**Who and why**
- A university team tests automatic landing on a moving platform. It needs a quadcopter with a two-axis camera gimbal that it can build, repair and alter itself.
- Volume: 10 a year, in small lots.

**Flight**
- 550 mm between diagonal motors, to suit the platform.
- Lift at full throttle 36 N; peak input 690 W at 11.1 V.
- Hover at least 10 minutes. Mass at most 2.1 kg.

**Camera**
- Carries our 75 g action camera, 59 x 41 x 21 mm, and a 14 mm pilot's camera.
- Looks straight down and at least 25° up, and stays level up to 25° of bank.
- Picture free of rotor vibration.

**Must fit**
- Our packs: 11.1 V, 5,000 mAh, 155 x 48 x 23.5 mm, 380 g.
- Satellite receiver, 54 mm across, with clear sky. Its compass stays 150 mm or more from battery and rotor wiring in flight.
- Carrying case: 330 mm high inside.

**Landing and handling**
- 80 N at any one ground contact, upward or sideways.
- Standing level, nothing else comes within 5 mm of flat ground at any camera pitch.
- A 5 N sideways knock at the highest point.
- Damaged landing gear is changed outdoors with hand tools, leaving wiring alone.
- A plain black square, 65 mm or wider, faces down for the platform's camera.
- Dry weather, grass and dust.

**Cost**
- Parts at most €900 per aircraft, with no tooling charge.

**Making**
- The faculty workshop has lathes, mills, a router, lasers, presses, welding, composite lay-up and printers. Outside firms do casting, moulding, sheet metal, plating, circuit boards and model-aircraft supplies.

## Design

**What the landings ask**

The platform moves, so a landing can arrive on one foot. At an expected 1.91 kg, 80 N there means 80 / 1.91 = 42 m/s². With the rotors still carrying the weight, everything on board feels about 52 m/s² if the load is spread evenly. A landing on one foot also tips the aircraft, which adds to this at the nose and has to be worked out and tested. This case sizes the structure, because a rotor lifts only 9 N.

**Rotors for ten minutes**

Four 10 x 4.5 inch propellers give 9 N each at 0.15 N m and 7,600 rpm. Hover needs 52 % of that thrust: about 0.078 N m at 5,500 rpm, or 45 W a rotor. At 75 % efficiency the four draw 240 W, and the gimbal and electronics at most 23 W more. Using 80 % of the pack's 55 Wh gives between 10 and 11 minutes. Eight-inch propellers need about a quarter more power for the same lift, which brings it below 9 minutes.

Direct-drive 920 rpm/V motors give 0.0104 N m/A, so 15 A covers the peak torque and 10 A the rated 0.10 N m. Four motors, the gimbal and the 5 V supply draw 62 A, or about 690 W. Each motor has a 30 A speed controller.

**Camera at the nose, not under the belly**

From its hanger to the bottom of the pilot's camera, the gimbal is 100 mm tall. Under the belly, with the same ground clearance, it would need legs 43 mm longer. The 80 N side load would then put 58 MPa into the leg at its bolt hole, more than printed nylon's roughly 48 MPa.

Two rails therefore run above the body, 122 mm off the ground. The gimbal hangs between the front arms and the battery rides at the tail. The rails are 9.525 mm aluminium tube with a 0.9 mm wall, 60 mm apart and 330 mm long. The gimbal's 0.3 kg makes 16 N in a hard landing, about 60 mm ahead of the front bridge. That is 10 MPa in two tubes.

The pack can slide on its tray. With its middle 89 mm behind the rotors' centre, the aircraft balances 18 mm too far forward. Sliding it 55 mm aft for flight, with the fuse on top of it, moves the balance by 395 x 55 / 1,910 = 11 mm and leaves about 52 % on the front rotors.

**A box that holds the arms**

On a rear arm, 80 N at the foot acts 160 mm from the root clamp: 12.8 N m. A single 2 mm plate with a 30 mm wide ear would see 640 MPa. Two decks with their middles 27 mm apart carry the moment as a pull and a push of 474 N. Beside the ear's window that is 17 MPa. The tube also lifts its outer saddle with 520 N, and each deck bends under half of that between the two saddles: 260 N x 11.5 mm on a 30 x 2 mm section is 150 MPa.

The walls, bridges, motor plates and tray are 2 mm phenolic laminate, which bears roughly 100 MPa in bending. As a deck it would crack at an ear in the hardest landings, and a cracked ear can let go of an arm in flight. The two decks are therefore 2 mm glass-epoxy laminate, which bears roughly 340 MPa; bending and pull together make 150 + 17 = 167 MPa. It weighs about 46 g more than phenolic, and its price has to be worked out. Carbon plate would hold the full load too, but the cost limit decides against it, and it conducts beside open solder joints. The plates are routed, because a laser chars them. Tabs and slots locate the walls.

The arms are stock 16 x 14 mm carbon tube, cut and drilled by the supplier. The 12.8 N m makes 77 MPa in them, and the motor wires run inside. A 3 mm steel pin at each end, in a 3.05 mm hole, keeps each motor upright within 0.4°.

**Legs that come off alone**

A leg fits over a tongue under the motor mount. One cross bolt and two of the mount's nuts hold it, so a swap leaves motor and wires alone. Its flange takes the side load: 80 N x 79 mm over screws 22 mm apart is 290 N a screw. The leg's weakest section, at the bolt hole, sees about 36 MPa.

Clamps, saddles, posts and legs are printed in PA12 powder. At ten aircraft a year a mould can't be repaid, and printing allows slits, pegs and keys at no extra cost. Brass inserts take the screws that end in a printed part.

**Keeping the picture still**

Geared servos would bring backlash into the picture, so both gimbal axes use direct-drive motors. Each axis passes through the centre of mass of what it turns. Slots trim the balance by 2 mm in roll and 1.5 mm in pitch.

The roll motor turns 0.19 kg. An imbalance of the full 2 mm costs 0.004 N m. Reaching 200°/s in 0.05 s, with the mass taken at a 30 mm radius, costs 0.012 N m. The motor is rated at 0.03 N m. In a hard landing the overhung mass puts about 37 N on the front bearing, before the tipping is added. A 4 x 8 mm ball bearing bears roughly 140 N at rest, so that sum is still to be finished.

The links are milled from 6061-T6. Those tapped in the edge are 4.76 mm thick, the others 2.28 mm. Four rubber balls between two 1.9 mm plates isolate the gimbal and its board from the rotors.

**A compass away from the current**

Inside the body the compass can't be 150 mm from the rotor wiring. A 4 mm carbon rod, 123 mm long, lifts it to 175 mm above the nearest such wire and 166 mm from the pack in its flight position. The screw and dowels beside it are non-magnetic stainless steel.

**Wires and boards**

The pack's XT90 plug hangs free behind the tail and is the only isolator. A short in the pack's leads could start a fire, so each pack carries an 80 A blade fuse, taped on top and crimped into the positive lead. It passes the 62 A peak and stays below the plug's 90 A. Some 60 mm of lead before the fuse stays unprotected, and whether the fuse can break the pack's full short-circuit current has to be worked out from the pack's data. A distribution board fuses each speed controller, the gimbal and the 5 V converter. Gimbal wires loop behind the roll motor and bow across the pitch axis, so that they bend instead of pulling. Motors, propellers, radios, controllers and dampers are bought.

**Building and servicing**

The lower deck takes the power board, controllers and root saddles. Finished arms drop onto their pins, keyed caps go over them, and the upper deck closes the box and takes the clamps' screws. Rails, tray and mast follow. The gimbal is built aside and hung by two screws from above. Propellers go on last, after testing.

**Check against the brief**

- Motor diagonal: met, 550 mm. Height: met, 293 mm in a 330 mm case.
- Mass: 1.91 kg estimated, without the switch named below; to be tested on the scales.
- Lift of 36 N: to be tested. Peak input: 689 W by the current budget, too close to 690 W to call, so it is measured with the lift. If either misses its figure, motor or propeller must change.
- Hover: between 10 and 11 minutes calculated, the shortest barely 10; to be tested.
- Cameras and pack: met; the shelf has 60 mm for the 59 mm camera, the pilot's bracket 14 mm, and the tray 62 mm for the 48 mm pack.
- Camera travel: met, 90° down and 30° up. At 25° of bank the camera stays about 2 mm below the level of the damper lips at every pitch. At the 30° stop an estimated 0.4 mm is left, so the flight controller limits bank to 25°.
- Vibration: to be tested.
- Receiver: met, nothing stands above it. Compass distance: met, 166 mm at the nearest point, but only with the pack slid aft.
- Ground clearance: about 6 mm at the worst pitch, some 40° down, before the rubber dampers sag. That leaves them little more than 1 mm, so it is to be tested; if they sag further, the legs must grow. A rolled gimbal can touch, so it is levelled before landing.
- Landing load: to be tested. At 80 N the decks' ears reach about 170 MPa at the rear and 120 MPa at the front, at most half of what glass-epoxy bears. The insert that ties each outer saddle to the lower deck is pulled with up to about 260 N; to be tested. The tube holds: 77 MPa, where roll-wrapped carbon bears several hundred. The leg's 36 of 48 MPa leaves out the notch at its bolt hole; with that worked out, it may need more thickness there. Sideways, the tube also twists with 80 N x 89 mm = 7.1 N m, shared by clamp friction and the pins; to be tested. A pin alone would take 950 N and press the nylon with 70 MPa, too much, so the friction must be calculated first.
- Knock at the top: 101 MPa in the rod, where pultruded carbon bears 1,000 MPa or more. The receiver's tape is to be tested.
- Landing gear change: met, three fasteners. A broken arm is slower, since the upper deck must come off.
- Black square: met, 76 mm for the 65 mm asked. Its four screws are blackened steel, because bright heads would break up the plain face.
- Weather: the open body suits dry days only; dust is to be tested. Grass taller than about 15 mm touches the pilot's camera. This stays open: the team must say how tall its grass is, and longer legs may follow.
- Cost: €900 is not shown until the parts list is priced, and the glass-epoxy decks add to it. Phenolic plate elsewhere, printed nylon and stock tube serve it, and no piece needs a mould.

Two hazards and one question remain. A short in the lead before the pack's fuse, or one that the fuse can't break, could still start a fire. That lead needs a sleeve against chafing, and a fuse that can't break the current must give way to one with a higher breaking capacity. There is no stop button, so the pilot disarms by radio, and plugging in puts a hand between the rear propellers. Before release the body needs a switch that cuts the motors' signals while someone handles the aircraft. How the flight board blocks all four signals, without a loose contact stopping the rotors in the air, has to be worked out. The model doesn't have the switch yet. With the camera level, a lens wider than about 115° can see the front propeller tips; looking up, a narrower one can too. The team has yet to be asked for its camera's angle.

design.py (build123d, millimetres) builds the pieces and their assembly, and ends with product, the parts list, where each made piece names the folder of its shop programs. Its other words: bodies: what moves as one, the first standing still; joins: how the copies of a body hold; joints: a tree, each at 0 in the pose drawn; cables: drawn only; order: each copy with the way it comes from, and how far; show: about six seconds of the product at work; in_place: wound, tied or threaded where it sits; yearly: how many are made in a year; spec: the ratings, loads, sizes and flows of such a product; drives: what moves each axis; tools: tool points with their payload; balances: it walks, flies, swims or balances. Part 1 of 3:

FILE: design.py
"""Long-bodied 550 quadcopter with a two-axis camera gimbal. The nose points to -y, and +x is the aircraft's left."""
import math

from build123d import *


# Fasteners and sheet
M2, M25, M3, M6 = 2, 2.5, 3, 6
M2_CLEAR, M25_CLEAR, M3_CLEAR = 2.2, 2.7, 3.2
M2_PRINTED, M3_PRINTED = 2.4, 3.4
TAP_DRILL = {M2: 1.6, M25: 2.05, M3: 2.5, M6: 5}
INSERT_D, INSERT_L, INSERT_SEAT = 4, 4, 4.4  # brass heat-set insert M3
PLATE = 2
THICK, THIN = 4.76, 2.28  # aluminium in 3/16 and 0.090 inch stock
CLINCH = (6.3, 1.5, 4.2, 0.9)  # self-clinching nut M3: body and shank
PCB = 1.6
LEAD_IN = 0.4
SLIT = 2

# Rotor layout
DIAGONAL, DIAGONAL_ANGLE = 550, 47
MOTOR_X = DIAGONAL / 2 * math.sin(math.radians(DIAGONAL_ANGLE))
MOTOR_Y = DIAGONAL / 2 * math.cos(math.radians(DIAGONAL_ANGLE))
FRONT_SWEEP, REAR_SWEEP = 15, 35.5
ARM_Z = 89
BLADE_ANGLES = (86, 99, 98, 52)  # front left, front right, rear left, rear right

# Arms; lengths along an arm count outward from the motor's axis
TUBE_D, TUBE_BORE, TUBE_END = 16, 14, 19  # stock roll-wrapped carbon tube
FRONT_EAR, REAR_EAR, EAR_W = -115, -163, 30
ROOT_CLAMPS, TUBE_ROOT = (-4.5, -34.5), -39  # from the end of the deck's ear
CLAMP_T, CLAMP_W, CLAMP_H, CLAMP_GAP, CLAMP_SCREWS, CLAMP_R = 7, 29, 10, 1, 22, 1.5
ROOT_INSERT_SUNK = 2
FLOOR_SCREW, FLOOR_PEG = 5, (2.9, 1.8)  # a screw and a peg, each this far off the tube's axis, locate a saddle on the lower deck
CAP_KEY, CAP_KEY_PLAY = (3, 1.6, 3), 0.2
# A steel pin at each end of an arm sets the motor upright within 0.4 degrees and keeps the tube from twisting
PIN_D, PIN_L, PIN_SEAT, PIN_HOLE, PIN_TOP = 3, 6, 2.9, 3.05, -6.5
MOUNT_L, MOUNT_R, MOUNT_CLAMP = 38, 3, 15
MOUNT_EYE, MOUNT_WINDOW, HEAD_POCKET = 8, (23, 17), (6.4, 2)
BUSH_D, BUSH_L, BUSH_BORE, BUSH_SPIGOT, BUSH_PLAY = 17, 3, 11, 2.5, 0.2

# Legs
TONGUE_L, TONGUE_T, TONGUE_PLAY = 9, 5.6, 0.2
FLANGE_T, FLANGE_L, FLANGE_TIP, FLANGE_R = 3.5, 19, 9, 1.2  # the mount's two inner screws take a sideways landing through it
LEG_BOLT = (-14, -21.5)
LEG_TOP, LEG_ANKLE, LEG_ANKLE_AT = (15, 11), (10, 8), (-5.5, -69)
SPOT_FACE = (8, 0.5)
COLLAR, COLLAR_H = (17, 17), 4.5
PAD_D, PAD_T, PEG_D, PEG_GRIP, PAD_AT = 15, 5, 6, 0.8, -4
PEG_BARB = (7, 1)

# Body
BOX_H = 25
UPPER_Z = ARM_Z + CLAMP_H
LOWER_Z = UPPER_Z - BOX_H - PLATE
DECK_TOP, BOX_FLOOR = UPPER_Z + PLATE, LOWER_Z + PLATE
DECK_X, DECK_TAIL = 40, (30, 92)
NOTCH_X, NOTCH_Y, NOTCH_R = 43, -136, 10
SWAY = 6  # room round the gimbal's floating plate
SHOULDER, WAIST, HIP = -31, (-112, 28), (58, 48)
TAB_L, TAB_SLOT, TAB_RELIEF, TAB_LEAD_IN = 10, 2.3, 2, 0.8
SIDE_X, SIDE_Y, SIDE_L, SIDE_TABS = 36, -38, 184, (-63, 6, 81)
VENT, VENT_ANGLE, VENT_PITCH, VENT_GROUPS = (13, 3), -45, 8, ((-3, 5), (59, 6))
WALL_X, WALL_L, WALL_INSET = 61, 32, 2
EAR_WINDOW = (15, 16)
SIDE_WINDOW, SIDE_WINDOW_AT = (9, 54), (28.5, -45)
PIGTAIL_WINDOW, PIGTAIL_WINDOW_AT, SUPPLY_HOLE = (14, 9), (26, 48), 9
DRIVER_HOLE = 6.5  # lets the post screws and their driver through both decks
NOSE_WINDOW, NOSE_WINDOW_Y = (22, 13), -97
FLOOR_WINDOW, FLOOR_WINDOW_Y = (18, 16), -122
SPACER_D = 6
STANDOFF_FLATS, STANDOFF_STUD = 5.5, 6

# Rails and what rides on them
RAIL_D, RAIL_WALL = 9.525, 0.9
RAIL_X, RAIL_Z, RAIL_FRONT, RAIL_L, RAIL_BORE = 30, 122, -186, 330, 9.8
BRIDGE_LIFT, BRIDGE_YS = 8, (-127, 64)
BRIDGE_Z = DECK_TOP + BRIDGE_LIFT
BRIDGE_WIDE, BRIDGE_NARROW, BRIDGE_RIM = (50, -8), (16, 14), 5
POST_D, POST_L, POST_COLLAR = 18, 14, (14, 11)
LUG_SCREW, LUG_REACH, LUG_JAW, LUG_HEEL = 10.5, 15.5, 5.5, 7
TRAY_CLAMP_D, TRAY_CLAMP_L, TRAY_LIFT, TRAY_CLAMP_YS = 16, 10, 9.5, (48, 136)
TRAY, TRAY_Y, TRAY_WINDOW = (62, 126), 92, (22, 18)
TRAY_Z = RAIL_Z + TRAY_LIFT
TRAY_TAIL = (46, 166)  # width, and the y of its end
BATTERY_PAD, PAD_Y, PAD_NOTCH = (46, 128, 3.5), 101, 8  # the foam stands above the screws' heads and leaves them free
# At BATTERY_Y the centre of mass is 18 ahead of the rotors' centre. For flight the pack slides 55 aft, and its strap 20:
# that leaves 6 (52 % on the front rotors), with the pack's middle between the strap and the tray's end.
BATTERY, BATTERY_Y, BATTERY_R = (48, 155, 23.5), 89, 3
BATTERY_Z = TRAY_Z + PLATE + BATTERY_PAD[2]
STRAP_W, STRAP_T, STRAP_Y = 25, 1.5, 98

# Mast and satellite receiver
MAST_Y = -68
SADDLE_D, SADDLE_L, SADDLE_H, SADDLE_TOP, SADDLE_WING = 16, 38, 13.5, (-14, -6), 5.5
SADDLE_SCREW, SADDLE_LUG, SADDLE_BOLT = (10, 13), (10, 9, 14), -10
MAST_PLATE = (48, SADDLE_L)
MAST_Z = RAIL_Z + SADDLE_H + THIN
ROD_D, ROD_BORE, ROD_L = 4, 4.1, 123  # bonded into foot and head in a jig that lines up their holes; the set screw only steadies it while it cures
FOOT_D, FOOT_TIP, FOOT_H, FOOT_BAND, FOOT_SCREWS, FOOT_SET = 15, 8.5, 29, 12, 10, 6
FOOT_THREAD, FOOT_DRILL = 6.5, 8
HEAD_D, HEAD_TIP, HEAD_H, HEAD_BAND, HEAD_SOCKET = 15, 7, 12, 3, 7.5
HEAD_Z = MAST_Z + ROD_L - HEAD_SOCKET
CUP_D, CUP_H, CUP_WALL, CUP_FLOOR, CUP_HOLE, CUP_HOLE_Z, CUP_TURN = 40, 11, 1.5, 1.5, 5.5, 5.5, 25
CUP_Z = HEAD_Z + HEAD_H
PUCK_D, PUCK_H = 54, 17
BOOT_D, BOOT_L, GPS_CABLE = 8, 8, 3.6
# Two dowels clock the cup on the head, and the compass lies against them, square to the airframe; they and the cup's screw are non-magnetic A4
DOWEL_D, DOWEL_L, DOWEL_SUNK, DOWEL_SEAT, DOWEL_HOLE, DOWELS = 2, 6, 2.5, 1.98, 2.05, ((-3, 4), (-3, -4))
COMPASS = (11, 14, 6)
COMPASS_X = DOWELS[0][0] - (DOWEL_D + COMPASS[0]) / 2

# Outrunners: 2212 for the rotors, 2208 for the gimbal
BELL_D, BASE_D, BASE_H, MOTOR_H, MOTOR_HOLES = 27.9, 25.6, 3.5, 25, (16, 19)
STATOR_D, STACK, TEETH, POLES, AIR_GAP, MAGNET_T = 22, 12, 12, 14, 0.3, 1.5
SHAFT_D, BEARING_D, BEARING_W, BEARING_TUBE, BEARING_Z = 4, 8, 3, 10, 1.5  # MR84 bearings
SEAT_D, STUD_L, DRIVER = 12, 14, (8, 6.6, 3)
LID_SEAM = (0.4, 0.3)
GIMBAL_MOTOR_H, GIMBAL_STACK, BELL_HOLES = 21, 8, 13

# Propellers 10 x 4.5: radius, chord, blade angle, thickness, height of the section's middle
HUB_D, HUB_H = 13, 8
BLADE = ((4.5, 7, 24, 4.6, 4), (14, 11, 28, 3.6, 4.2), (28, 19, 27, 2.8, 4.6), (45, 25, 21, 2.5, 5), (65, 26, 16, 2.2, 5.5),
         (85, 24, 12, 1.9, 6.1), (103, 19, 10, 1.6, 6.7), (117, 14, 9, 1.3, 7.3), (124, 8.5, 8, 1, 7.7), (127, 3, 8, 0.6, 7.8))
SPINNER_D, SPINNER_H, SPINNER_BAND, SPINNER_TIP_R = 12, 13.5, 3.5, 2
SPINNER_THREAD, SPINNER_DRILL = 6.5, 9
TOMMY_D, TOMMY_Z = 2.5, 8.3  # a bar through the nut tightens it to 1 N m
DISC_SPRING = (12.5, 6.2, 0.7)  # DIN 2093 A, pressed flat from 1 high: it keeps over 660 N on the hub while the nylon settles

# Gimbal: damped mount
CROSSPIECE_Y, CROSSPIECE_L, CROSSPIECE_H = -174, 12, 13
CROSSPIECE_SINK = (6.2, 2.5)
DAMPER_Y, DAMPERS, DAMPER_T = -183, (65, 56), 1.9
BALL_D, BALL_H, BALL_NECK, BALL_LIP, BALL_BORE = 16.5, 12, 9, (14.5, 1.5), 6.5
DAMPER_LOBE, DAMPER_WEB, DAMPER_WINDOW, DAMPER_SLOT = 17.5, (56, 42), (30, 13), (12, 4)
LOW_DAMPER_WINDOW = (30, 24)
TOP_DAMPER_Z = RAIL_Z - CROSSPIECE_H / 2 - DAMPER_T
LOW_DAMPER_Z = TOP_DAMPER_Z - BALL_H - DAMPER_T

# Gimbal: links. Both axes run through the centre of mass of what they turn; slots in roll arm, bracket and shelf trim for another camera.
GIMBAL_Z, PITCH_Y, ROLL_REACH = 51.5, -200, 28
ROLL_TRIM, PITCH_TRIM = 2, 1.5  # each way
CROSS_Y = PITCH_Y + ROLL_REACH
UPRIGHT_Y = CROSS_Y + THICK + GIMBAL_MOTOR_H
UPRIGHT_W, UPRIGHT_SCREWS, UPRIGHT_WINDOW = 28, 18, (15, 16)
HUB_PLATE_D, LINK_W, LINK_SCREWS, LINK_WINDOW = 24, 18, 10, 6
EDGE_THREAD, EDGE_DRILL = 4.8, 6
GUARD_X, GUARD_D, GUARD_POSTS, GUARD_GAP, GUARD_POST_D = 39.5, 39, 33.5, 12, 3.5
GUARD_EYE, GUARD_WINDOW = 6, (14.5, 4, 56)
RING_BORE = 29
SIDE_ARM_X = GUARD_X - GUARD_GAP - THIN
BRACKET_X = GUARD_X - GIMBAL_MOTOR_H - THICK
CAMERA, CAMERA_R = (59, 21, 41), 2.5
CAMERA_X, CAMERA_Y, CAMERA_Z = -18, 2.8, 4.2  # its middle, from where the axes cross
LENS_D, LENS_L, LENS_AT = 22, 5, (CAMERA_X + 14, 9)
SHELF_DROP = CAMERA[2] / 2 - CAMERA_Z
SHELF_END, SHELF_W, SHELF_SCREWS, SHELF_SLOT = CAMERA_X - 30, CAMERA[1], 12, (20, 11)
HOOD, HOOD_Z, HOOD_R, GLASS, BEZEL = (33, 41, 7.5), 4.5, 4, (27, 24, 1), (1.6, 0.6)
BAND_W, BAND_T, BAND_SLOT = 16, 1.2, 2
SENSOR, SENSOR_X, SENSOR_SCREWS = (11, 20, 2), CAMERA_X - 0.5, 15
PILOT_X, PILOT_AT, PILOT, PILOT_LENS = CAMERA_X - 16, (-20, -10.5), (14, 12, 14), (12, 6)
PILOT_CHEEK, PILOT_ROOF, PILOT_ROOF_T, PILOT_SCREWS, PILOT_THREAD = 2, (-28, 3), 3, 9, 4.5
# The camera hangs close under the dampers, which leaves 30 degrees of roll at every pitch: the flight controller limits the bank to 25.
ROLL_RANGE, PITCH_RANGE = (-30, 30), (-30, 90)

# Electronics
POWER, POWER_Y, POWER_HOLES, POWER_LIFT = (56, 54), -20, 45, 3
POWER_Z = BOX_FLOOR + POWER_LIFT
BATTERY_PADS, ESC_PADS = ((5, 8), (-5, 8)), ((22, 11), (15, 11))  # plus, minus
BATTERY_HOLE, ESC_HOLE = 4.4, 2.15  # the heavy leads are soldered through the board
GIMBAL_PADS, POWER_PLUG = ((8, -22), (13, -22)), (-7, 21)
MARKER, MARKER_T, MARKER_LIFT = 76, 2, 2.4
MARKER_Z = LOWER_Z - MARKER_LIFT - MARKER_T
ESC, ESC_X, ESC_YS = (24, 40, 8), 18, (-78, 36)
TIE_W, TIE_T, TIE_HEAD, TIE_SLOT = 2.5, 1, (5, 4.7, 3.6), (5, 2.6)
FLIGHT, FLIGHT_Y, FLIGHT_HOLES = (44, 76), -45, (35, 67)
BUFFER_D, BUFFER_H, BUFFER_STUD, BUFFER_THREAD = 7, 6, 6, 4
FLIGHT_Z = DECK_TOP + BUFFER_H
FLIGHT_PLUGS = {"front": -11, "light": -1.5, "rear": 8, "radio": 19, "power": -7, "receiver": 6, "gimbal": 5}
GPS_PLUG = (7, 17)
BAROMETER_AT, BAROMETER_FOAM = (-11, -22), (10, 8, 5)  # black open-cell foam keeps sun and draught off the barometer, and lets it breathe
CONTROL, CONTROL_HOLES, CONTROL_LIFT = (46, 48), (39, 41), 2
CONTROL_Z = LOW_DAMPER_Z + DAMPER_T + CONTROL_LIFT
CONTROL_PLUGS = {"power": -6, "command": 7, "motor": 6, "sensor": -5, "service": -10.5}
COMMAND_PINS = (None, "PITCH", "ROLL", "GND", None)  # three cores in the only five-way plugs, so that the lead fits no motor's or 5 V socket
PLUG_Z, PLUG_H = PCB + 2.1, PCB + 4.2  # mouths of JST GH sockets, lying and upright
RECEIVER, RECEIVER_AT = (34, 22, 10), (-14, 32)
RADIO, RADIO_Y, AERIAL = (22, 28, 8), 77, (6, 50)
XT90, XT90_POLES, XT90_AT = (21, 18, 10), 11, (0, DECK_TAIL[1])  # each half of the battery's XT90 pair; the plug stands free behind the tail
XT30, XT30_POLES, XT30_AT = (10.2, 9, 5.2), 5, (29, 31)  # each half of the gimbal's XT30 pair
XT_GRIP = 0.02
BATTERY_LEAD, PIGTAIL = 5.4, 1.8  # silicone wire, 10 and 20 AWG
GIMBAL_LEAD = 2  # four 28 AWG cores a pole, soldered together in the XT30's cup and crimped each to its own JST GH contact
PACK_BOW = 38  # the pack's leads bow out behind it, and so stay slack when it slides aft for flight
FUSE, FUSE_POLES, FUSE_AT, FUSE_LOOP = (30, 48, 10), 18, (6, 138), 20  # taped on top of the pack, behind the strap; both leads leave its rear end
LIGHT, LIGHT_AT = (12, 12, 3), 4


# Places
def arm_frames():
    """The tube's axis under each motor, x outward: front left, front right, rear left, rear right."""
    return [Location((side * MOTOR_X, end * MOTOR_Y, ARM_Z), (0, 0, 90 - side * (90 - end * sweep)))
            for end, sweep in ((-1, FRONT_SWEEP), (1, REAR_SWEEP)) for side in (1, -1)]


ARMS = arm_frames()
EARS = (FRONT_EAR, FRONT_EAR, REAR_EAR, REAR_EAR)
QUARTERS = ((1, -1), (-1, -1), (1, 1), (-1, 1))
FLIP = Rot(180, 0, 0)
UP, DOWN, LEFT, RIGHT, AHEAD, BEHIND = (0, 0, 1), (0, 0, -1), (1, 0, 0), (-1, 0, 0), (0, -1, 0), (0, 1, 0)


def spot(frame, x, y=0, z=0):
    return tuple((frame * Pos(x, y, z)).position)


def on_arm(k, along, across=0):
    return spot(ARMS[k], along, across)[:2]


def corners(size):
    return [(sx * size[0] / 2, sy * size[1] / 2) for sx, sy in QUARTERS]


def mirrored(points):
    return [(side * x, y) for x, y in points for side in (1, -1)]


def polar(diameter, count, start=0):
    turns = [math.radians(start + k * 360 / count) for k in range(count)]
    return [(diameter / 2 * math.cos(a), diameter / 2 * math.sin(a)) for a in turns]


ROOT_HOLES = [on_arm(k, EARS[k] + s, t * CLAMP_SCREWS / 2) for k in range(4) for s in ROOT_CLAMPS for t in (1, -1)]
FLOOR_HOLES, PEG_HOLES = [[on_arm(k, EARS[k] + s, t * FLOOR_SCREW) for k in range(4) for s in ROOT_CLAMPS] for t in (1, -1)]
MOUNT_HOLES = corners((2 * MOUNT_CLAMP, CLAMP_SCREWS))
BASE_HOLES = polar(MOTOR_HOLES[0], 2) + polar(MOTOR_HOLES[1], 2, 90)
BRIDGE_HOLES = mirrored([BRIDGE_WIDE, BRIDGE_NARROW])
SPACER_HOLES = [(x, at + y) for at in BRIDGE_YS for x, y in BRIDGE_HOLES]
POWER_SCREWS = [(x, POWER_Y + y) for x, y in corners((POWER_HOLES, POWER_HOLES))]
FLIGHT_SCREWS = [(x, FLIGHT_Y + y) for x, y in corners(FLIGHT_HOLES)]
ESC_PLACES = [(sx * ESC_X, ESC_YS[sy > 0]) for sx, sy in QUARTERS]
LUG_X = RAIL_X - LUG_SCREW
POST_HOLES = [(x, y) for x in (LUG_X, -LUG_X) for y in BRIDGE_YS]
CROSSPIECE_HOLES = mirrored([(LUG_X, CROSSPIECE_Y - DAMPER_Y)])
TRAY_HOLES = mirrored([(LUG_X, y - TRAY_Y) for y in TRAY_CLAMP_YS])
SADDLE_HOLES = corners((2 * (RAIL_X - SADDLE_SCREW[0]), 2 * SADDLE_SCREW[1]))
NOSE_Y = on_arm(0, FRONT_EAR, -EAR_W / 2)[1]
WALL_Y = NOSE_Y + WALL_INSET + PLATE / 2
UPRIGHT_HOLES = mirrored([(UPRIGHT_SCREWS / 2, UPRIGHT_Y + THICK / 2 - DAMPER_Y)])
BRACKET_HOLES = [(BRACKET_X + THICK / 2, s * SHELF_SCREWS / 2) for s in (1, -1)]
SENSOR_HOLES = [(SENSOR_X, s * SENSOR_SCREWS / 2) for s in (1, -1)]
PILOT_HOLES = [(PILOT_X + s * PILOT_SCREWS / 2, -2) for s in (1, -1)]
ON_FLOOR = (Align.CENTER, Align.CENTER, Align.MIN)
HANGING = (Align.CENTER, Align.CENTER, Align.MAX)


# Sketches and features that several pieces share
def rounded_outline(points):
    """A polygon of (x, y, corner radius)."""
    with BuildSketch() as outline:
        Polygon(*[p[:2] for p in points], align=None)
        for x, y, radius in points:
            if radius:
                fillet(outline.vertices().sort_by_distance((x, y, 0))[0], radius)
    return outline.sketch


def both_sides(half):
    return [*half, *[(-x, y, r) for x, y, r in reversed(half)]]


def turned(points):
    """A half section of (radius, z), to revolve about z."""
    with BuildSketch(Plane.XZ) as section:
        with BuildLine():
            Polyline(*points, close=True)
        make_face()
    return section.sketch


def blind_thread(size, thread, drill):
    """A tapped blind hole from z = 0 downward."""
    core = TAP_DRILL[size] / 2
    with BuildPart() as hole:
        revolve(turned([(0, 0), (size / 2, 0), (size / 2, -thread), (core, -thread), (core, -drill), (0, -drill - 0.6 * core)]), Axis.Z)
    return hole.part


def blind_hole(diameter, depth):
    """A drilled blind hole from z = 0 downward."""
    r = diameter / 2
    with BuildPart() as hole:
        revolve(turned([(0, 0), (r, 0), (r, -depth), (0, -depth - 0.6 * r)]), Axis.Z)
    return hole.part


def rail_way(length):
    """A rail's bore along y, with a lead-in at each end."""
    r, end = RAIL_BORE / 2, length / 2
    with BuildPart() as way:
        with BuildSketch() as section:
            Polygon((0, -end), (r + LEAD_IN, -end), (r, LEAD_IN - end), (r, end - LEAD_IN), (r + LEAD_IN, end), (0, end), align=None)
        revolve(section.sketch, Axis.Y)
    return way.part


# Body
def deck_blank():
    """The outline, holes and tab slots that the two decks have in common."""
    half = [(NOTCH_X, NOTCH_Y, NOTCH_R), (NOTCH_X, NOSE_Y, 2),
            (*on_arm(0, FRONT_EAR, -EAR_W / 2), 3), (*on_arm(0, FRONT_EAR, EAR_W / 2), 3), (*on_arm(0, FRONT_EAR + SHOULDER, EAR_W / 2), 15),
            (DECK_X, WAIST[0], 15), (DECK_X, WAIST[1], 15), (*HIP, 15),
            (*on_arm(2, REAR_EAR, -EAR_W / 2), 3), (*on_arm(2, REAR_EAR, EAR_W / 2), 3), (*DECK_TAIL, 20)]
    with BuildSketch() as deck:
        add(rounded_outline(both_sides(half)))
        with Locations(*SPACER_HOLES):
            Circle(M3_CLEAR / 2, mode=Mode.SUBTRACT)
        with Locations(*POST_HOLES):
            Circle(DRIVER_HOLE / 2, mode=Mode.SUBTRACT)
        with Locations(*mirrored([(SIDE_X + PLATE / 2, SIDE_Y + y) for y in SIDE_TABS])):
            SlotCenterToCenter(TAB_L, TAB_SLOT, rotation=90, mode=Mode.SUBTRACT)
        with Locations(*mirrored([(WALL_X, WALL_Y)])):
            SlotCenterToCenter(TAB_L, TAB_SLOT, mode=Mode.SUBTRACT)
        for k, arm in enumerate(ARMS):
            with Locations(on_arm(k, EARS[k] + sum(ROOT_CLAMPS) / 2)):
                RectangleRounded(*EAR_WINDOW, 4, rotation=arm.orientation.Z, mode=Mode.SUBTRACT)
    return deck.sketch


def make_lower_deck():
    with BuildPart() as deck:
        with BuildSketch():
            add(deck_blank())
            with Locations(*FLOOR_HOLES, *PEG_HOLES, *POWER_SCREWS):
                Circle(M3_CLEAR / 2, mode=Mode.SUBTRACT)
            with Locations(*[(x + side * (ESC[0] + TIE_T) / 2, y) for x, y in ESC_PLACES for side in (1, -1)]):
                SlotOverall(*TIE_SLOT, rotation=90, mode=Mode.SUBTRACT)
            with Locations((0, FLOOR_WINDOW_Y)):
                RectangleRounded(*FLOOR_WINDOW, 4, mode=Mode.SUBTRACT)
        extrude(amount=PLATE)
    return deck.part


def make_upper_deck():
    with BuildPart() as deck:
        with BuildSketch():
            add(deck_blank())
            with Locations(*ROOT_HOLES, *FLIGHT_SCREWS):
                Circle(M3_CLEAR / 2, mode=Mode.SUBTRACT)
            with Locations(*mirrored([SIDE_WINDOW_AT])):  # ways for the leads
                RectangleRounded(*SIDE_WINDOW, 3, mode=Mode.SUBTRACT)
            with Locations(PIGTAIL_WINDOW_AT):
                RectangleRounded(*PIGTAIL_WINDOW, 3, mode=Mode.SUBTRACT)
            with Locations((POWER_PLUG[0], POWER_Y + POWER_PLUG[1])):
                Circle(SUPPLY_HOLE / 2, mode=Mode.SUBTRACT)
            with Locations((0, NOSE_WINDOW_Y)):
                RectangleRounded(*NOSE_WINDOW, 3, mode=Mode.SUBTRACT)
            with Locations(*mirrored([(DAMPERS[0] / 2, DAMPER_Y + DAMPERS[1] / 2)])):
                Circle(DAMPER_LOBE / 2 + SWAY, mode=Mode.SUBTRACT)
        extrude(amount=PLATE)
    return deck.part


def wall_blank(length, tabs):
    """A wall that stands between the decks, with tabs into both and a relief at each tab's root."""
    tab = TAB_L - 0.2
    with BuildSketch() as wall:
        Rectangle(length, BOX_H)
        with Locations(*[(x, 0) for x in tabs]):
            Rectangle(tab, BOX_H + 2 * PLATE)
            with GridLocations(tab + TAB_RELIEF, BOX_H, 2, 2):
                Circle(TAB_RELIEF / 2, mode=Mode.SUBTRACT)
        chamfer([v for row in (0, -1) for v in wall.vertices().group_by(Axis.Y)[row]], TAB_LEAD_IN)
    return wall.sketch


def make_side_plate():
    with BuildPart() as plate:
        with BuildSketch():
            add(wall_blank(SIDE_L, SIDE_TABS))
            for middle, count in VENT_GROUPS:
                with Locations((middle, -2)), GridLocations(VENT_PITCH, 0, count, 1):
                    SlotOverall(*VENT, rotation=VENT_ANGLE, mode=Mode.SUBTRACT)
        extrude(amount=PLATE)
    return plate.part


def make_front_wall():
    with BuildPart() as wall:
        extrude(wall_blank(WALL_L, (0,)), amount=PLATE)
    return wall.part


def make_rail_bridge():
    (wide, front), (narrow, back), rim = BRIDGE_WIDE, BRIDGE_NARROW, BRIDGE_RIM
    half = [(wide + rim, front - rim, 4), (wide + rim, front + rim - 1, 4), (RAIL_X + LUG_HEEL + 2, POST_L / 2 + 1, 8), (narrow + rim, back + rim, 6)]
    with BuildPart() as bridge:
        with BuildSketch():
            add(rounded_outline(both_sides(half)))
            with Locations(*BRIDGE_HOLES, *mirrored([(LUG_X, 0)])):
                Circle(M3_CLEAR / 2, mode=Mode.SUBTRACT)
            with Locations((0, 2)):
                RectangleRounded(*FLOOR_WINDOW, 4, mode=Mode.SUBTRACT)
        extrude(amount=PLATE)
    return bridge.part


def make_marker_plate():
    with BuildPart() as plate:
        with BuildSketch():
            RectangleRounded(MARKER, MARKER, 1)
            with GridLocations(POWER_HOLES, POWER_HOLES, 2, 2):
                Circle(M3_CLEAR / 2, mode=Mode.SUBTRACT)
        extrude(amount=MARKER_T)
    return plate.part


# Arms
def arm_tube(ear):
    with BuildPart() as tube:
        with BuildSketch(Plane.YZ.offset(TUBE_END)):
            Circle(TUBE_D / 2)
            Circle(TUBE_BORE / 2, mode=Mode.SUBTRACT)
        extrude(amount=ear + TUBE_ROOT - TUBE_END)
        with Locations(*[(x, 0, 0) for x in pin_places(ear)]):
            Cylinder(PIN_HOLE / 2, TUBE_D, align=HANGING, mode=Mode.SUBTRACT)
    return tube.part


def pin_places(ear):
    """Under the mount and in the inner root clamp, where the tube hardly bends."""
    return [LEG_BOLT[0], ear + ROOT_CLAMPS[1]]


def make_front_arm():
    return arm_tube(FRONT_EAR)


def make_rear_arm():
    return arm_tube(REAR_EAR)


def tube_clamp(length, depth, screws):
    """Half a clamp under a tube that runs along x."""
    with BuildPart() as clamp:
        with BuildSketch(Plane.XY.offset(-depth)):
            RectangleRounded(length, CLAMP_W, CLAMP_R)
            with Locations(*screws):
                Circle(M3_PRINTED / 2, mode=Mode.SUBTRACT)
        extrude(amount=depth - CLAMP_GAP / 2)
        with BuildSketch(Plane.YZ):
            Circle(TUBE_D / 2)
            Polygon((0, -TUBE_D / 2), (TUBE_D / 2 + LEAD_IN, 0), (-TUBE_D / 2 - LEAD_IN, 0), align=None)  # lead-in for the tube
        extrude(amount=length, both=True, mode=Mode.SUBTRACT)
    return clamp.part


def make_root_cap():
    """A key at each end enters a groove of the saddle, so that the cap stays put until the deck is on."""
    with BuildPart() as cap:
        add(tube_clamp(CLAMP_T, CLAMP_H, polar(CLAMP_SCREWS, 2, 90)))
        with Locations((0, 0, -CLAMP_GAP / 2)), GridLocations(0, CLAMP_W - CAP_KEY[1], 1, 2):
            Box(*CAP_KEY, align=ON_FLOOR)
        chamfer(cap.edges().group_by(Axis.Z)[-1], LEAD_IN)
    return cap.part


def make_root_saddle():
    """Two sunk inserts take the clamp's screws from above; a third holds the lower deck, which so comes off with the arms left clamped."""
    floor = CLAMP_H - BOX_H
    with BuildPart() as saddle:
        add(tube_clamp(CLAMP_T, -floor, polar(CLAMP_SCREWS, 2, 90)))
        with Locations((0, FLOOR_SCREW, floor)):
            Cylinder(INSERT_D / 2, INSERT_L, align=ON_FLOOR, mode=Mode.SUBTRACT)
            Cylinder(M3_PRINTED / 2, INSERT_L + 1, align=ON_FLOOR, mode=Mode.SUBTRACT)
        with Locations((0, 0, floor)), GridLocations(0, CLAMP_SCREWS, 1, 2):
            Cylinder(INSERT_SEAT / 2, ROOT_INSERT_SUNK, align=ON_FLOOR, mode=Mode.SUBTRACT)
            Cylinder(INSERT_D / 2, ROOT_INSERT_SUNK + INSERT_L, align=ON_FLOOR, mode=Mode.SUBTRACT)
        with Locations((0, -FLOOR_SCREW, floor)):
            Cylinder(FLOOR_PEG[0] / 2, FLOOR_PEG[1], align=HANGING)
        chamfer(saddle.edges().group_by(Axis.Z)[0], LEAD_IN)
        with Locations((0, 0, -CLAMP_GAP / 2)), GridLocations(0, CLAMP_W, 1, 2):  # grooves for the cap's keys
            Box(CAP_KEY[0] + 2 * CAP_KEY_PLAY, CLAMP_W - CLAMP_SCREWS, CAP_KEY[2], align=HANGING, mode=Mode.SUBTRACT)
    return saddle.part


def make_keyed_saddle():
    with BuildPart() as saddle:
        add(make_root_saddle())
        add(blind_hole(PIN_SEAT, PIN_L - PIN_TOP), mode=Mode.SUBTRACT)
    return saddle.part


def make_mount_cap():
    with BuildPart() as cap:
        add(tube_clamp(MOUNT_L, CLAMP_H, MOUNT_HOLES))
        with BuildSketch(Plane.XY.offset(-CLAMP_H)):  # room for the motor's screws
            RectangleRounded(*MOUNT_WINDOW, 2)
        extrude(amount=CLAMP_H, mode=Mode.SUBTRACT)
        with Locations(*[(x, y, -CLAMP_H) for x, y in polar(MOTOR_HOLES[1], 2, 90)]):
            Cylinder(HEAD_POCKET[0] / 2, HEAD_POCKET[1], align=ON_FLOOR, mode=Mode.SUBTRACT)
    return cap.part


def make_mount_saddle():
    with BuildPart() as saddle:
        add(tube_clamp(MOUNT_L, CLAMP_H, MOUNT_HOLES))
        with BuildSketch(Plane.XZ), Locations(LEG_BOLT):  # tongue for the leg
            Circle(TONGUE_L / 2)
            Rectangle(TONGUE_L, -LEG_BOLT[1] - CLAMP_H, align=(Align.CENTER, Align.MIN))
            Circle(M3_PRINTED / 2, mode=Mode.SUBTRACT)
        extrude(amount=TONGUE_T / 2, both=True)
        with Locations((LEG_BOLT[0], 0, 0)):
            add(blind_hole(PIN_SEAT, PIN_L - PIN_TOP), mode=Mode.SUBTRACT)
    return saddle.part


def make_tube_bush():
    """Guards the wires from the tube's edge."""
    bore, seat = BUSH_BORE / 2, TUBE_BORE / 2 - BUSH_PLAY
    with BuildPart() as bush:
        revolve(turned([(bore, -BUSH_SPIGOT), (seat - LEAD_IN, -BUSH_SPIGOT), (seat, LEAD_IN - BUSH_SPIGOT), (seat, 0),
                        (BUSH_D / 2, 0), (BUSH_D / 2, BUSH_L), (bore, BUSH_L)]), Axis.Z)
        fillet(bush.edges().group_by(Axis.Z)[-1], 1.2)
    return bush.part


def make_motor_plate():
    with BuildPart() as plate:
        with BuildSketch():
            RectangleRounded(MOUNT_L + 2, CLAMP_W + 1, MOUNT_R)
            Circle(MOUNT_EYE / 2, mode=Mode.SUBTRACT)
            with Locations(*MOUNT_HOLES, *BASE_HOLES):
                Circle(M3_CLEAR / 2, mode=Mode.SUBTRACT)
        extrude(amount=PLATE)
    return plate.part


def make_leg():
    """In the arm's frame: a tapered strut with a flange under the clamp, a socket for its tongue, a collar, and a barbed peg for each rubber pad."""
    top, (ankle_x, ankle_z), axle_z = -CLAMP_H, LEG_ANKLE_AT, PAD_D / 2 - ARM_Z
    with BuildPart() as leg:
        for (x, z), size in (((-MOUNT_CLAMP, top), LEG_TOP), (LEG_ANKLE_AT, LEG_ANKLE)):
            with BuildSketch(Plane.XY.offset(z)), Locations((x, 0)):
                RectangleRounded(*size, 1.5)
        loft()
        with BuildSketch(Plane.XY.offset(top)), Locations((-MOUNT_CLAMP, 0)):
            ear = [(FLANGE_TIP / 2, CLAMP_W / 2, 3), (FLANGE_L / 2, CLAMP_W / 4, 3)]
            add(rounded_outline(both_sides([*ear, *[(x, -y, r) for x, y, r in reversed(ear)]])))
            with GridLocations(0, CLAMP_SCREWS, 1, 2):
                Circle(M3_PRINTED / 2, mode=Mode.SUBTRACT)
        extrude(amount=-FLANGE_T)
        fillet(leg.faces().filter_by(Plane.XY).sort_by(Axis.Z)[1].inner_wires().sort_by(SortBy.LENGTH)[-1].edges(), FLANGE_R)
        with BuildSketch(Plane.XY.offset(ankle_z)), Locations((ankle_x, 0)):
            RectangleRounded(*COLLAR, 3)
        extrude(amount=-COLLAR_H)
        chamfer(leg.faces().filter_by(Plane.XY).sort_by(Axis.Z)[1].outer_wire().edges(), 2)
        with BuildSketch(Plane.XZ), Locations((PAD_AT, axle_z)):
            Circle(LEG_ANKLE[0] / 2)
            Rectangle(LEG_ANKLE[0], ankle_z - COLLAR_H - axle_z, align=(Align.CENTER, Align.MIN))
        extrude(amount=LEG_ANKLE[1] / 2, both=True)
        with Locations((PAD_AT, 0, axle_z)):
            Cylinder(PEG_D / 2, LEG_ANKLE[1] + 2 * PAD_T, rotation=(90, 0, 0))
        for side in (1, -1):
            with BuildSketch(Plane.XZ.offset(side * (LEG_ANKLE[1] / 2 + PAD_T))), Locations((PAD_AT, axle_z)):
                Circle(PEG_BARB[0] / 2)
            extrude(amount=side * PEG_BARB[1])
        chamfer([e for side in (0, -1) for e in leg.faces().sort_by(Axis.Y)[side].edges()], LEAD_IN)
        with BuildSketch(Plane.XZ), Locations(LEG_BOLT):  # socket for the tongue
            Circle(TONGUE_L / 2 + TONGUE_PLAY)
            Rectangle(TONGUE_L + 2 * TONGUE_PLAY, top - LEG_BOLT[1], align=(Align.CENTER, Align.MIN))
        extrude(amount=TONGUE_T / 2 + TONGUE_PLAY, both=True, mode=Mode.SUBTRACT)
        with Locations((LEG_BOLT[0], 0, LEG_BOLT[1])):
            Cylinder(M3_PRINTED / 2, 2 * LEG_TOP[1], rotation=(90, 0, 0), mode=Mode.SUBTRACT)
        for side in (1, -1):  # spot faces for the bolt and its nut
            with BuildSketch(Plane.XZ.offset(side * (LEG_TOP[1] / 2 - SPOT_FACE[1]))), Locations(LEG_BOLT):
                Circle(SPOT_FACE[0] / 2)
            extrude(amount=side, mode=Mode.SUBTRACT)
    return leg.part


def make_foot_pad():
    with BuildPart() as pad:
        with BuildSketch():
            Circle(PAD_D / 2)
            Circle((PEG_D - PEG_GRIP) / 2, mode=Mode.SUBTRACT)
        extrude(amount=PAD_T)
    return pad.part


# Motors and propellers
def motor_base(height, screw, rim):
    """The foot and the bearing tube; a propeller motor's foot is open between four arms."""
    top = height - BASE_H - 1
    with BuildPart() as base:
        with BuildSketch():
            Circle(rim / 2)
            if rim < BELL_D:
                with PolarLocations(rim / 2, 4, 45):
                    Circle(4.3, mode=Mode.SUBTRACT)
            with Locations(*BASE_HOLES):
                Circle(screw / 2, mode=Mode.SUBTRACT)
        extrude(amount=BASE_H)
        Cylinder(BEARING_TUBE / 2, top, align=ON_FLOOR)
        seat, neck = BEARING_D / 2, BEARING_D / 2 - 0.6
        revolve(turned([(0, 0), (seat, 0), (seat, BEARING_Z + BEARING_W), (neck, BEARING_Z + BEARING_W), (neck, top - BEARING_W),
                        (seat, top - BEARING_W), (seat, top), (0, top)]), Axis.Z, mode=Mode.SUBTRACT)
    return base.part


def motor_stator(height, stack):
    """Twelve wound teeth on the bearing tube."""
    with BuildPart() as stator:
        with Locations((0, 0, height / 2 + 0.5)):
            Cylinder(STATOR_D / 2, stack)
            Cylinder(STATOR_D / 2 - 1, height - 2 * BASE_H - 2)
            Cylinder(BEARING_TUBE / 2, height, mode=Mode.SUBTRACT)
            with PolarLocations(STATOR_D / 2 - 1.5, TEETH):
                Box(6, 0.9, height, mode=Mode.SUBTRACT)
    return stator.part


def motor_bell(height, stack, lid):
    """The steel ring with its magnets, the lid, and the shaft with its circlip."""
    bore = STATOR_D / 2 + AIR_GAP
    with BuildPart() as bell:
        with BuildSketch(Plane.XY.offset(BASE_H + 0.5)):
            Circle(BELL_D / 2)
        extrude(amount=lid - BASE_H - 0.5)
        chamfer(bell.edges().group_by(Axis.Z)[-1], 0.8)
        Cylinder(bore + MAGNET_T, height - BASE_H, align=ON_FLOOR, mode=Mode.SUBTRACT)
        with Locations((0, 0, height / 2 + 0.5)), PolarLocations(bore + MAGNET_T / 2 + 0.1, POLES):
            Box(MAGNET_T + 0.2, 4, stack)
        shaft = SHAFT_D / 2 - 0.02
        revolve(turned([(0, 0.3), (shaft, 0.3), (shaft, BEARING_Z - 0.6), (3, BEARING_Z - 0.6), (3, BEARING_Z - 0.1), (shaft, BEARING_Z - 0.1),
                        (shaft, height - BASE_H - 0.9), (3, height - BASE_H - 0.9), (3, lid), (0, lid)]), Axis.Z)
    return bell.part


def make_motor_base():
    return motor_base(MOTOR_H, M3, BASE_D)


def make_motor_stator():
    return motor_stator(MOTOR_H, STACK)


def make_motor_bell():
    with BuildPart() as bell:
        add(motor_bell(MOTOR_H, STACK, MOTOR_H - 1))
        with BuildSketch(Plane.XY.offset(MOTOR_H - BASE_H)):  # seam between lid and ring
            Circle(BELL_D)
            Circle(BELL_D / 2 - LID_SEAM[1], mode=Mode.SUBTRACT)
        extrude(amount=-LID_SEAM[0], mode=Mode.SUBTRACT)
        with BuildSketch(Plane.XY.offset(MOTOR_H)), PolarLocations(9.4, 6, 30):  # air windows
            RectangleRounded(5, 6.4, 1.2)
        extrude(amount=-BASE_H, mode=Mode.SUBTRACT)
        with Locations((0, 0, MOTOR_H)):
            Cylinder(SEAT_D / 2, 1, align=HANGING)
            Cylinder(M6 / 2, STUD_L, align=ON_FLOOR)
        chamfer(bell.edges().group_by(Axis.Z)[-1], 0.6)
        extrude(driver_flats(0).moved(Pos(0, 0, MOTOR_H)), amount=DRIVER[2])
    return bell.part


def driver_flats(play):
    """The two flats that turn the propeller."""
    with BuildSketch() as flats:
        Circle(DRIVER[0] / 2 + play)
        Rectangle(2 * DRIVER[0], DRIVER[1] + 2 * play, mode=Mode.INTERSECT)
    return flats.sketch


def make_gimbal_motor_base():
    return motor_base(GIMBAL_MOTOR_H, M25, BELL_D)


def make_gimbal_motor_stator():
    return motor_stator(GIMBAL_MOTOR_H, GIMBAL_STACK)


def make_gimbal_motor_bell():
    with BuildPart() as bell:
        add(motor_bell(GIMBAL_MOTOR_H, GIMBAL_STACK, GIMBAL_MOTOR_H))
        with Locations(*[(x, y, GIMBAL_MOTOR_H) for x, y in polar(BELL_HOLES, 4, 45)]):
            Cylinder(M25 / 2, BASE_H, align=HANGING, mode=Mode.SUBTRACT)
    return bell.part


def make_motor_bearing():
    with BuildPart() as bearing:
        Cylinder(BEARING_D / 2, BEARING_W, align=ON_FLOOR)
        Hole(SHAFT_D / 2)
    return bearing.part


def blade_section(radius, chord, angle, thickness, z):
    """A cambered airfoil across a blade that points along x; its leading edge is toward +y."""
    upper = ((-0.5, 0.06), (-0.25, 0.42), (0, 0.64), (0.22, 0.68), (0.42, 0.42))
    lower = ((0.44, -0.18), (0.22, -0.32), (0, -0.28), (-0.25, -0.2), (-0.5, -0.1))
    with BuildSketch(Plane((radius, 0, z), x_dir=(0, 1, 0), z_dir=(1, 0, 0)).rotated((angle, 0, 0))) as section:
        with BuildLine():
            points = [(u * chord, v * thickness) for u, v in (*upper, (0.5, 0.08), *lower)]
            Spline(*points)
            Line(points[-1], points[0])
        make_face()
    return section.sketch


def make_ccw_propeller():
    with BuildPart() as blade:
        loft([blade_section(*row) for row in BLADE])
    with BuildPart() as propeller:
        Cylinder(HUB_D / 2, HUB_H, align=ON_FLOOR, rotation=(0, 0, 90))
        with PolarLocations(0, 2):
            add(blade.part)
        Cylinder(M6 / 2 + 0.05, HUB_H, align=ON_FLOOR, mode=Mode.SUBTRACT)
        extrude(driver_flats(0.05), amount=DRIVER[2] + 0.5, mode=Mode.SUBTRACT)
    return propeller.part


def make_cw_propeller():
    with BuildPart() as propeller:
        add(make_ccw_propeller())
        mirror(about=Plane.XZ, mode=Mode.REPLACE)
    return propeller.part


def spinner_curve():
    """Radius of the ogive's flank, and where it meets the round tip."""
    rise, inset = SPINNER_H - SPINNER_BAND - SPINNER_TIP_R, SPINNER_D / 2 - SPINNER_TIP_R
    flank = SPINNER_TIP_R + (rise**2 + inset**2) / (2 * inset)
    share = SPINNER_TIP_R / (flank - SPINNER_TIP_R)
    return flank, ((flank - SPINNER_D / 2) * share, SPINNER_H - SPINNER_TIP_R + rise * share)


def make_spinner_nut():
    flank, meet = spinner_curve()
    with BuildPart() as nut:
        with BuildSketch(Plane.XZ):
            with BuildLine():
                Polyline((0, SPINNER_H), (0, 0), (SPINNER_D / 2, 0), (SPINNER_D / 2, SPINNER_BAND))
                RadiusArc((SPINNER_D / 2, SPINNER_BAND), meet, -flank)
                RadiusArc(meet, (0, SPINNER_H), -SPINNER_TIP_R)
            make_face()
        revolve(axis=Axis.Z)
        add(blind_thread(M6, SPINNER_THREAD, SPINNER_DRILL), rotation=(180, 0, 0), mode=Mode.SUBTRACT)
        with Locations((0, 0, TOMMY_Z)):
            Cylinder(TOMMY_D / 2, SPINNER_D, rotation=(0, 90, 0), mode=Mode.SUBTRACT)
    return nut.part


# Rails and what rides on them
def make_rail():
    with BuildPart() as rail:
        with BuildSketch(Plane.XZ):
            Circle(RAIL_D / 2)
            Circle(RAIL_D / 2 - RAIL_WALL, mode=Mode.SUBTRACT)
        extrude(amount=-RAIL_L)
    return rail.part


def rail_clamp(ring, length, foot, collar=None):
    """A slit ring about y on a flat foot. One screw through the foot holds it and draws the lug, toward -x, shut."""
    reach = collar[1] if collar else 0
    with BuildPart() as clamp:
        with BuildSketch(Plane.XZ):
            Circle(ring / 2)
            add(rounded_outline([(-LUG_REACH, -foot, 1), (LUG_HEEL, -foot, 1), (LUG_HEEL, 0, 0), (0, LUG_JAW, 0), (-LUG_REACH, LUG_JAW, 1)]))
        extrude(amount=length / 2, both=True)
        if collar:
            with BuildSketch(Plane.XZ.offset(-length / 2)):
                Circle(collar[0] / 2)
            extrude(amount=-reach)
        with Locations((0, reach / 2, 0)):
            add(rail_way(length + reach), mode=Mode.SUBTRACT)
            Box(LUG_REACH, length + reach, SLIT, align=(Align.MAX, Align.CENTER, Align.CENTER), mode=Mode.SUBTRACT)
        with Locations((-LUG_SCREW, 0, LUG_JAW)):
            Cylinder(M3_PRINTED / 2, foot + LUG_JAW, align=HANGING, mode=Mode.SUBTRACT)
            Cylinder(INSERT_D / 2, INSERT_L, align=HANGING, mode=Mode.SUBTRACT)
            Cylinder(INSERT_SEAT / 2, ring, align=ON_FLOOR, mode=Mode.SUBTRACT)
    return clamp.part


def make_left_rail_post():
    return rail_clamp(POST_D, POST_L, RAIL_Z - BRIDGE_Z - PLATE, POST_COLLAR)


def make_right_rail_post():
    with BuildPart() as post:
        add(make_left_rail_post())
        mirror(about=Plane.YZ, mode=Mode.REPLACE)
    return post.part


def make_tray_clamp():
    return rail_clamp(TRAY_CLAMP_D, TRAY_CLAMP_L, TRAY_LIFT)


def make_battery_tray():
    with BuildPart() as tray:
        with BuildSketch():
            (width, length), (tail, end) = TRAY, TRAY_TAIL
            half = [(width / 2, -length / 2, 6), (width / 2, length / 2 - 6, 6), (tail / 2, end - TRAY_Y, 6)]
            add(rounded_outline(both_sides(half)))
            with Locations(*TRAY_HOLES):
                Circle(M3_CLEAR / 2, mode=Mode.SUBTRACT)
            with GridLocations(0, TRAY_WINDOW[1] + 6, 1, 5):
                RectangleRounded(*TRAY_WINDOW, 4, mode=Mode.SUBTRACT)
        extrude(amount=PLATE)
    return tray.part


def make_battery_pad():
    with BuildPart() as pad:
        with BuildSketch():
            RectangleRounded(*BATTERY_PAD[:2], 4)
            with Locations(*mirrored([(BATTERY_PAD[0] / 2, y - PAD_Y) for y in TRAY_CLAMP_YS])):
                SlotCenterToCenter(BATTERY_PAD[0] - 2 * LUG_X, PAD_NOTCH, mode=Mode.SUBTRACT)
        extrude(amount=BATTERY_PAD[2])
    return pad.part


def make_battery():
    with BuildPart() as pack:
        Box(*BATTERY, align=ON_FLOOR)
        fillet(pack.edges(), BATTERY_R)
    return pack.part


def make_battery_strap():
    """Hook-and-loop tape round the pack and both rails; z = 0 is the rails' axis."""
    shoulder = (BATTERY[0] / 2 - BATTERY_R, BATTERY_Z + BATTERY[2] - BATTERY_R - RAIL_Z)
    with BuildPart() as strap:
        with BuildSketch(Plane.XZ):
            for grow, mode in ((STRAP_T, Mode.ADD), (0, Mode.SUBTRACT)):
                add(taut_round([(*shoulder, BATTERY_R + grow), (RAIL_X, 0, RAIL_D / 2 + grow)]), mode=mode)
        extrude(amount=STRAP_W / 2, both=True)
    return strap.part


def taut_round(circles):
    """What a band encloses that is drawn round an upper and a lower circle (x, y, r) and their mirror images."""
    (x1, y1, r1), (x2, y2, r2) = circles
    lean = math.atan2(x2 - x1, y1 - y2) + math.asin((r2 - r1) / math.hypot(x2 - x1, y1 - y2))
    half = [(x2 + r2 * math.tan(math.pi / 4 + lean / 2), y2 - r2, r2), (x1 + r1 * math.tan(math.pi / 4 - lean / 2), y1 + r1, r1)]
    return rounded_outline(both_sides(half))


def make_mast_saddle():
    """A sleeve on the rail, slit underneath, with a wing toward -x for the mast plate."""
    inner, outer = SADDLE_TOP
    flank, root = polar(SADDLE_D - 0.2, 1, 50)[0], polar(SADDLE_D - 0.2, 1, 150)[0]
    with BuildPart() as saddle:
        with BuildSketch(Plane.XZ):
            Circle(SADDLE_D / 2)
            add(rounded_outline([(*root, 0), (0, 0, 0), (*flank, 0), (outer, SADDLE_H, 1), (inner, SADDLE_H, 1), (inner, SADDLE_H - SADDLE_WING, 1)]))
        extrude(amount=SADDLE_L / 2, both=True)
        with BuildSketch(Plane.YZ):
            RectangleRounded(*SADDLE_LUG[1:], 2, align=(Align.CENTER, Align.MAX))
        extrude(amount=SADDLE_LUG[0] / 2, both=True)
        add(rail_way(SADDLE_L), mode=Mode.SUBTRACT)
        Box(SLIT, SADDLE_L, SADDLE_LUG[2], align=HANGING, mode=Mode.SUBTRACT)
        with Locations((0, 0, SADDLE_BOLT)):
            Cylinder(M3_PRINTED / 2, SADDLE_D, rotation=(0, 90, 0), mode=Mode.SUBTRACT)
        with BuildSketch(Plane.YZ.offset(-SADDLE_LUG[0] / 2)), Locations((0, SADDLE_BOLT)):
            Circle(INSERT_D / 2)
        extrude(amount=INSERT_L, mode=Mode.SUBTRACT)
        for side in (1, -1):  # spot faces for the bolt and its insert
            with BuildSketch(Plane.YZ.offset(side * SADDLE_LUG[0] / 2)), Locations((0, SADDLE_BOLT)):
                Circle(SPOT_FACE[0] / 2)
            extrude(amount=side * SADDLE_D, mode=Mode.SUBTRACT)
        with Locations(*[(-SADDLE_SCREW[0], side * SADDLE_SCREW[1], SADDLE_H) for side in (1, -1)]):
            Cylinder(M3_PRINTED / 2, SADDLE_WING, align=HANGING, mode=Mode.SUBTRACT)
            Cylinder(INSERT_D / 2, INSERT_L, align=HANGING, mode=Mode.SUBTRACT)
    return saddle.part


def make_mast_plate():
    with BuildPart() as plate:
        with BuildSketch():
            RectangleRounded(*MAST_PLATE, 3)
            with Locations(*SADDLE_HOLES):
                Circle(M3_CLEAR / 2, mode=Mode.SUBTRACT)
            with Locations(*polar(FOOT_SCREWS, 2, 90)):
                Circle(M25_CLEAR / 2, mode=Mode.SUBTRACT)
        extrude(amount=THIN)
    return plate.part


def make_mast_foot():
    with BuildPart() as foot:
        revolve(turned([(ROD_BORE / 2, 0), (FOOT_D / 2, 0), (FOOT_D / 2, FOOT_BAND), (FOOT_TIP / 2, FOOT_H), (ROD_BORE / 2, FOOT_H)]), Axis.Z)
        with Locations(*polar(FOOT_SCREWS, 2, 90)):
            add(blind_thread(M25, FOOT_THREAD, FOOT_DRILL), rotation=(180, 0, 0), mode=Mode.SUBTRACT)
        with BuildSketch(Plane.YZ), Locations((0, FOOT_SET)):
            Circle(M3 / 2)
        extrude(amount=FOOT_D, mode=Mode.SUBTRACT)
    return foot.part


def make_mast_rod():
    with BuildPart() as rod:
        Cylinder(ROD_D / 2, ROD_L, align=ON_FLOOR)
    return rod.part

def make_mast_head():
    with BuildPart() as head:
        revolve(turned([(ROD_BORE / 2, 0), (HEAD_TIP / 2, 0), (HEAD_D / 2, HEAD_H - HEAD_BAND), (HEAD_D / 2, HEAD_H), (M3 / 2, HEAD_H),
                        (M3 / 2, HEAD_SOCKET), (ROD_BORE / 2, HEAD_SOCKET)]), Axis.Z)
        with Locations(*[(x, y, HEAD_H) for x, y in DOWELS]):
            add(blind_hole(DOWEL_SEAT, DOWEL_SUNK + 0.5), mode=Mode.SUBTRACT)
    return head.part


def make_compass_cup():
    r = CUP_D / 2
    with BuildPart() as cup:
        revolve(turned([(M3_CLEAR / 2, 0), (r - LEAD_IN, 0), (r, LEAD_IN), (r, CUP_H), (r - CUP_WALL, CUP_H), (r - CUP_WALL, CUP_FLOOR), (M3_CLEAR / 2, CUP_FLOOR)]), Axis.Z)
        with BuildSketch(Plane.YZ.rotated((0, 0, CUP_TURN))), Locations((0, CUP_HOLE_Z)):
            Circle(CUP_HOLE / 2)
        extrude(amount=CUP_D, mode=Mode.SUBTRACT)
        with Locations(*DOWELS):
            Hole(DOWEL_HOLE / 2)
    return cup.part


def make_satellite_receiver():
    r = PUCK_D / 2
    with BuildPart() as puck:
        with BuildSketch(Plane.XZ):
            with BuildLine():
                Polyline((0, PUCK_H), (0, 0), (r - 5, 0))
                Spline((r - 5, 0), (r, 5.5), (r - 5.5, PUCK_H - 4.5), (0, PUCK_H), tangents=((1, 0), (-1, 0)), tangent_scalars=(1, 1))
            make_face()
        revolve(axis=Axis.Z)
        Cylinder(CUP_D / 2 - CUP_WALL - 0.2, 1.5, align=HANGING)  # spigot in the cup
    return puck.part


def make_cable_boot():
    neck, bore = CUP_HOLE / 2, GPS_CABLE / 2
    with BuildPart() as boot:
        revolve(turned([(bore, -CUP_WALL - 1.5), (neck + 0.6, -CUP_WALL - 1.5), (neck + 0.6, -CUP_WALL - 0.3), (neck, -CUP_WALL - 0.3), (neck, 0),
                        (BOOT_D / 2, 0), (BOOT_D / 2, BOOT_L / 2), (bore + 0.8, BOOT_L), (bore, BOOT_L)]), Axis.Z)
    return boot.part


# Gimbal
def make_gimbal_crosspiece():
    """Two screws from above draw it shut on the rails and hold the damper plate under it."""
    with BuildPart() as bar:
        with BuildSketch(Plane.XZ):
            Rectangle(2 * RAIL_X, CROSSPIECE_H)
            with GridLocations(2 * RAIL_X, 0, 2, 1):
                Circle(CROSSPIECE_H / 2)
        extrude(amount=CROSSPIECE_L / 2, both=True)
        with GridLocations(2 * RAIL_X, 0, 2, 1):
            add(rail_way(CROSSPIECE_L), mode=Mode.SUBTRACT)
        Box(2 * RAIL_X, CROSSPIECE_L, SLIT, mode=Mode.SUBTRACT)  # slit from bore to bore, so that it springs open over the rails
        with Locations((0, 0, CROSSPIECE_H / 2)), GridLocations(2 * LUG_X, 0, 2, 1):
            Cylinder(M3_PRINTED / 2, CROSSPIECE_H, align=HANGING, mode=Mode.SUBTRACT)
            Cylinder(CROSSPIECE_SINK[0] / 2, CROSSPIECE_SINK[1], align=HANGING, mode=Mode.SUBTRACT)
    return bar.part


def damper_blank(tab=0):
    """An X with a ball's hole at each end; tab is the reach of the tongue for the upright."""
    slant = math.degrees(math.atan2(DAMPERS[1], DAMPERS[0]))
    with BuildSketch() as plate:
        Rectangle(*DAMPER_WEB)
        for side in (1, -1):
            SlotCenterToCenter(math.hypot(*DAMPERS), DAMPER_LOBE, rotation=side * slant)
        if tab:
            RectangleRounded(UPRIGHT_W, tab, 3, align=(Align.CENTER, Align.MIN))
        on_web = lambda v: min(abs(abs(v.X) - DAMPER_WEB[0] / 2), abs(abs(v.Y) - DAMPER_WEB[1] / 2)) < 1e-6
        fillet([v for v in plate.vertices() if on_web(v) and not (tab and v.Y > 0 and abs(v.X) < DAMPER_WEB[0] / 2 - 1)], 8)
        if tab:
            fillet([v for v in plate.vertices() if abs(abs(v.X) - UPRIGHT_W / 2) < 1e-6 and 0 < v.Y < tab - 3.1], 2)
        with Locations(*corners(DAMPERS)):
            Circle(BALL_NECK / 2, mode=Mode.SUBTRACT)
    return plate.sketch


def make_upper_damper_plate():
    slant = math.degrees(math.atan2(DAMPERS[1], DAMPERS[0]))
    with BuildPart() as plate:
        with BuildSketch():
            add(damper_blank())
            with Locations(*CROSSPIECE_HOLES):
                Circle(CLINCH[2] / 2, mode=Mode.SUBTRACT)
            with Locations((0, -6)):
                RectangleRounded(*DAMPER_WINDOW, 3, mode=Mode.SUBTRACT)
            for side in (1, -1):
                with Locations((side * DAMPERS[0] * 0.35, -DAMPERS[1] * 0.33)):
                    SlotOverall(*DAMPER_SLOT, rotation=-side * slant, mode=Mode.SUBTRACT)
        extrude(amount=DAMPER_T)
    return plate.part


def make_lower_damper_plate():
    with BuildPart() as plate:
        with BuildSketch():
            add(damper_blank(UPRIGHT_HOLES[0][1] + 3.5))
            with Locations(*corners(CONTROL_HOLES)):
                Circle(M2_CLEAR / 2, mode=Mode.SUBTRACT)
            with Locations(*UPRIGHT_HOLES):
                Circle(M25_CLEAR / 2, mode=Mode.SUBTRACT)
            RectangleRounded(*LOW_DAMPER_WINDOW, 6, mode=Mode.SUBTRACT)
        extrude(amount=DAMPER_T)
    return plate.part


def make_damper_ball():
    """z = 0 is the middle of the ball."""
    h, neck, (lip, lip_t) = BALL_H / 2, BALL_NECK / 2, BALL_LIP
    with BuildPart() as ball:
        with BuildSketch(Plane.XZ) as section:
            with BuildLine():
                ThreePointArc((neck + 2, -h), (BALL_D / 2, 0), (neck + 2, h))
                ThreePointArc((BALL_BORE / 2, 1.5 - h), (BALL_D / 2 - 1.8, 0), (BALL_BORE / 2, h - 1.5))
                for s in (1, -1):
                    Polyline((neck + 2, s * h), (neck, s * h), (neck, s * (h + DAMPER_T)), (lip / 2, s * (h + DAMPER_T)), (lip / 2, s * (h + DAMPER_T + lip_t)),
                             (BALL_BORE / 2, s * (h + DAMPER_T + lip_t)), (BALL_BORE / 2, s * (h - 1.5)))
            make_face()
            fillet([v for v in section.vertices() if abs(v.X - lip / 2) < 1e-6 and abs(v.Y) > h + DAMPER_T + 1], 1)
        revolve(axis=Axis.Z)
    return ball.part


def edge_holes(points, toward):
    """Planes for tapped holes in the edge of a thick link; toward points out of the edge."""
    return [Plane((x, y, THICK / 2), z_dir=toward) for x, y in points]


UPRIGHT_H = LOW_DAMPER_Z - GIMBAL_Z
UPRIGHT_EDGE = (mirrored([(UPRIGHT_SCREWS / 2, UPRIGHT_H)]), (0, 1, 0))
CROSS_EDGE = ([(SIDE_ARM_X, s * LINK_SCREWS / 2) for s in (1, -1)], (1, 0, 0))
BRACKET_EDGE = ([(CAMERA_Y + y, -SHELF_DROP) for _, y in BRACKET_HOLES], (0, -1, 0))


def make_upright():
    with BuildPart() as upright:
        with BuildSketch():
            Circle(UPRIGHT_W / 2)
            Rectangle(UPRIGHT_W, UPRIGHT_H, align=(Align.CENTER, Align.MIN))
            Circle(GUARD_EYE / 2, mode=Mode.SUBTRACT)
            with Locations(*BASE_HOLES):
                Circle(M25_CLEAR / 2, mode=Mode.SUBTRACT)
            with Locations((0, UPRIGHT_H / 2 + 3)):
                RectangleRounded(*UPRIGHT_WINDOW, 3, mode=Mode.SUBTRACT)
        extrude(amount=THICK)
        with Locations(*edge_holes(*UPRIGHT_EDGE)):
            add(blind_thread(M25, EDGE_THREAD, EDGE_DRILL), mode=Mode.SUBTRACT)
    return upright.part
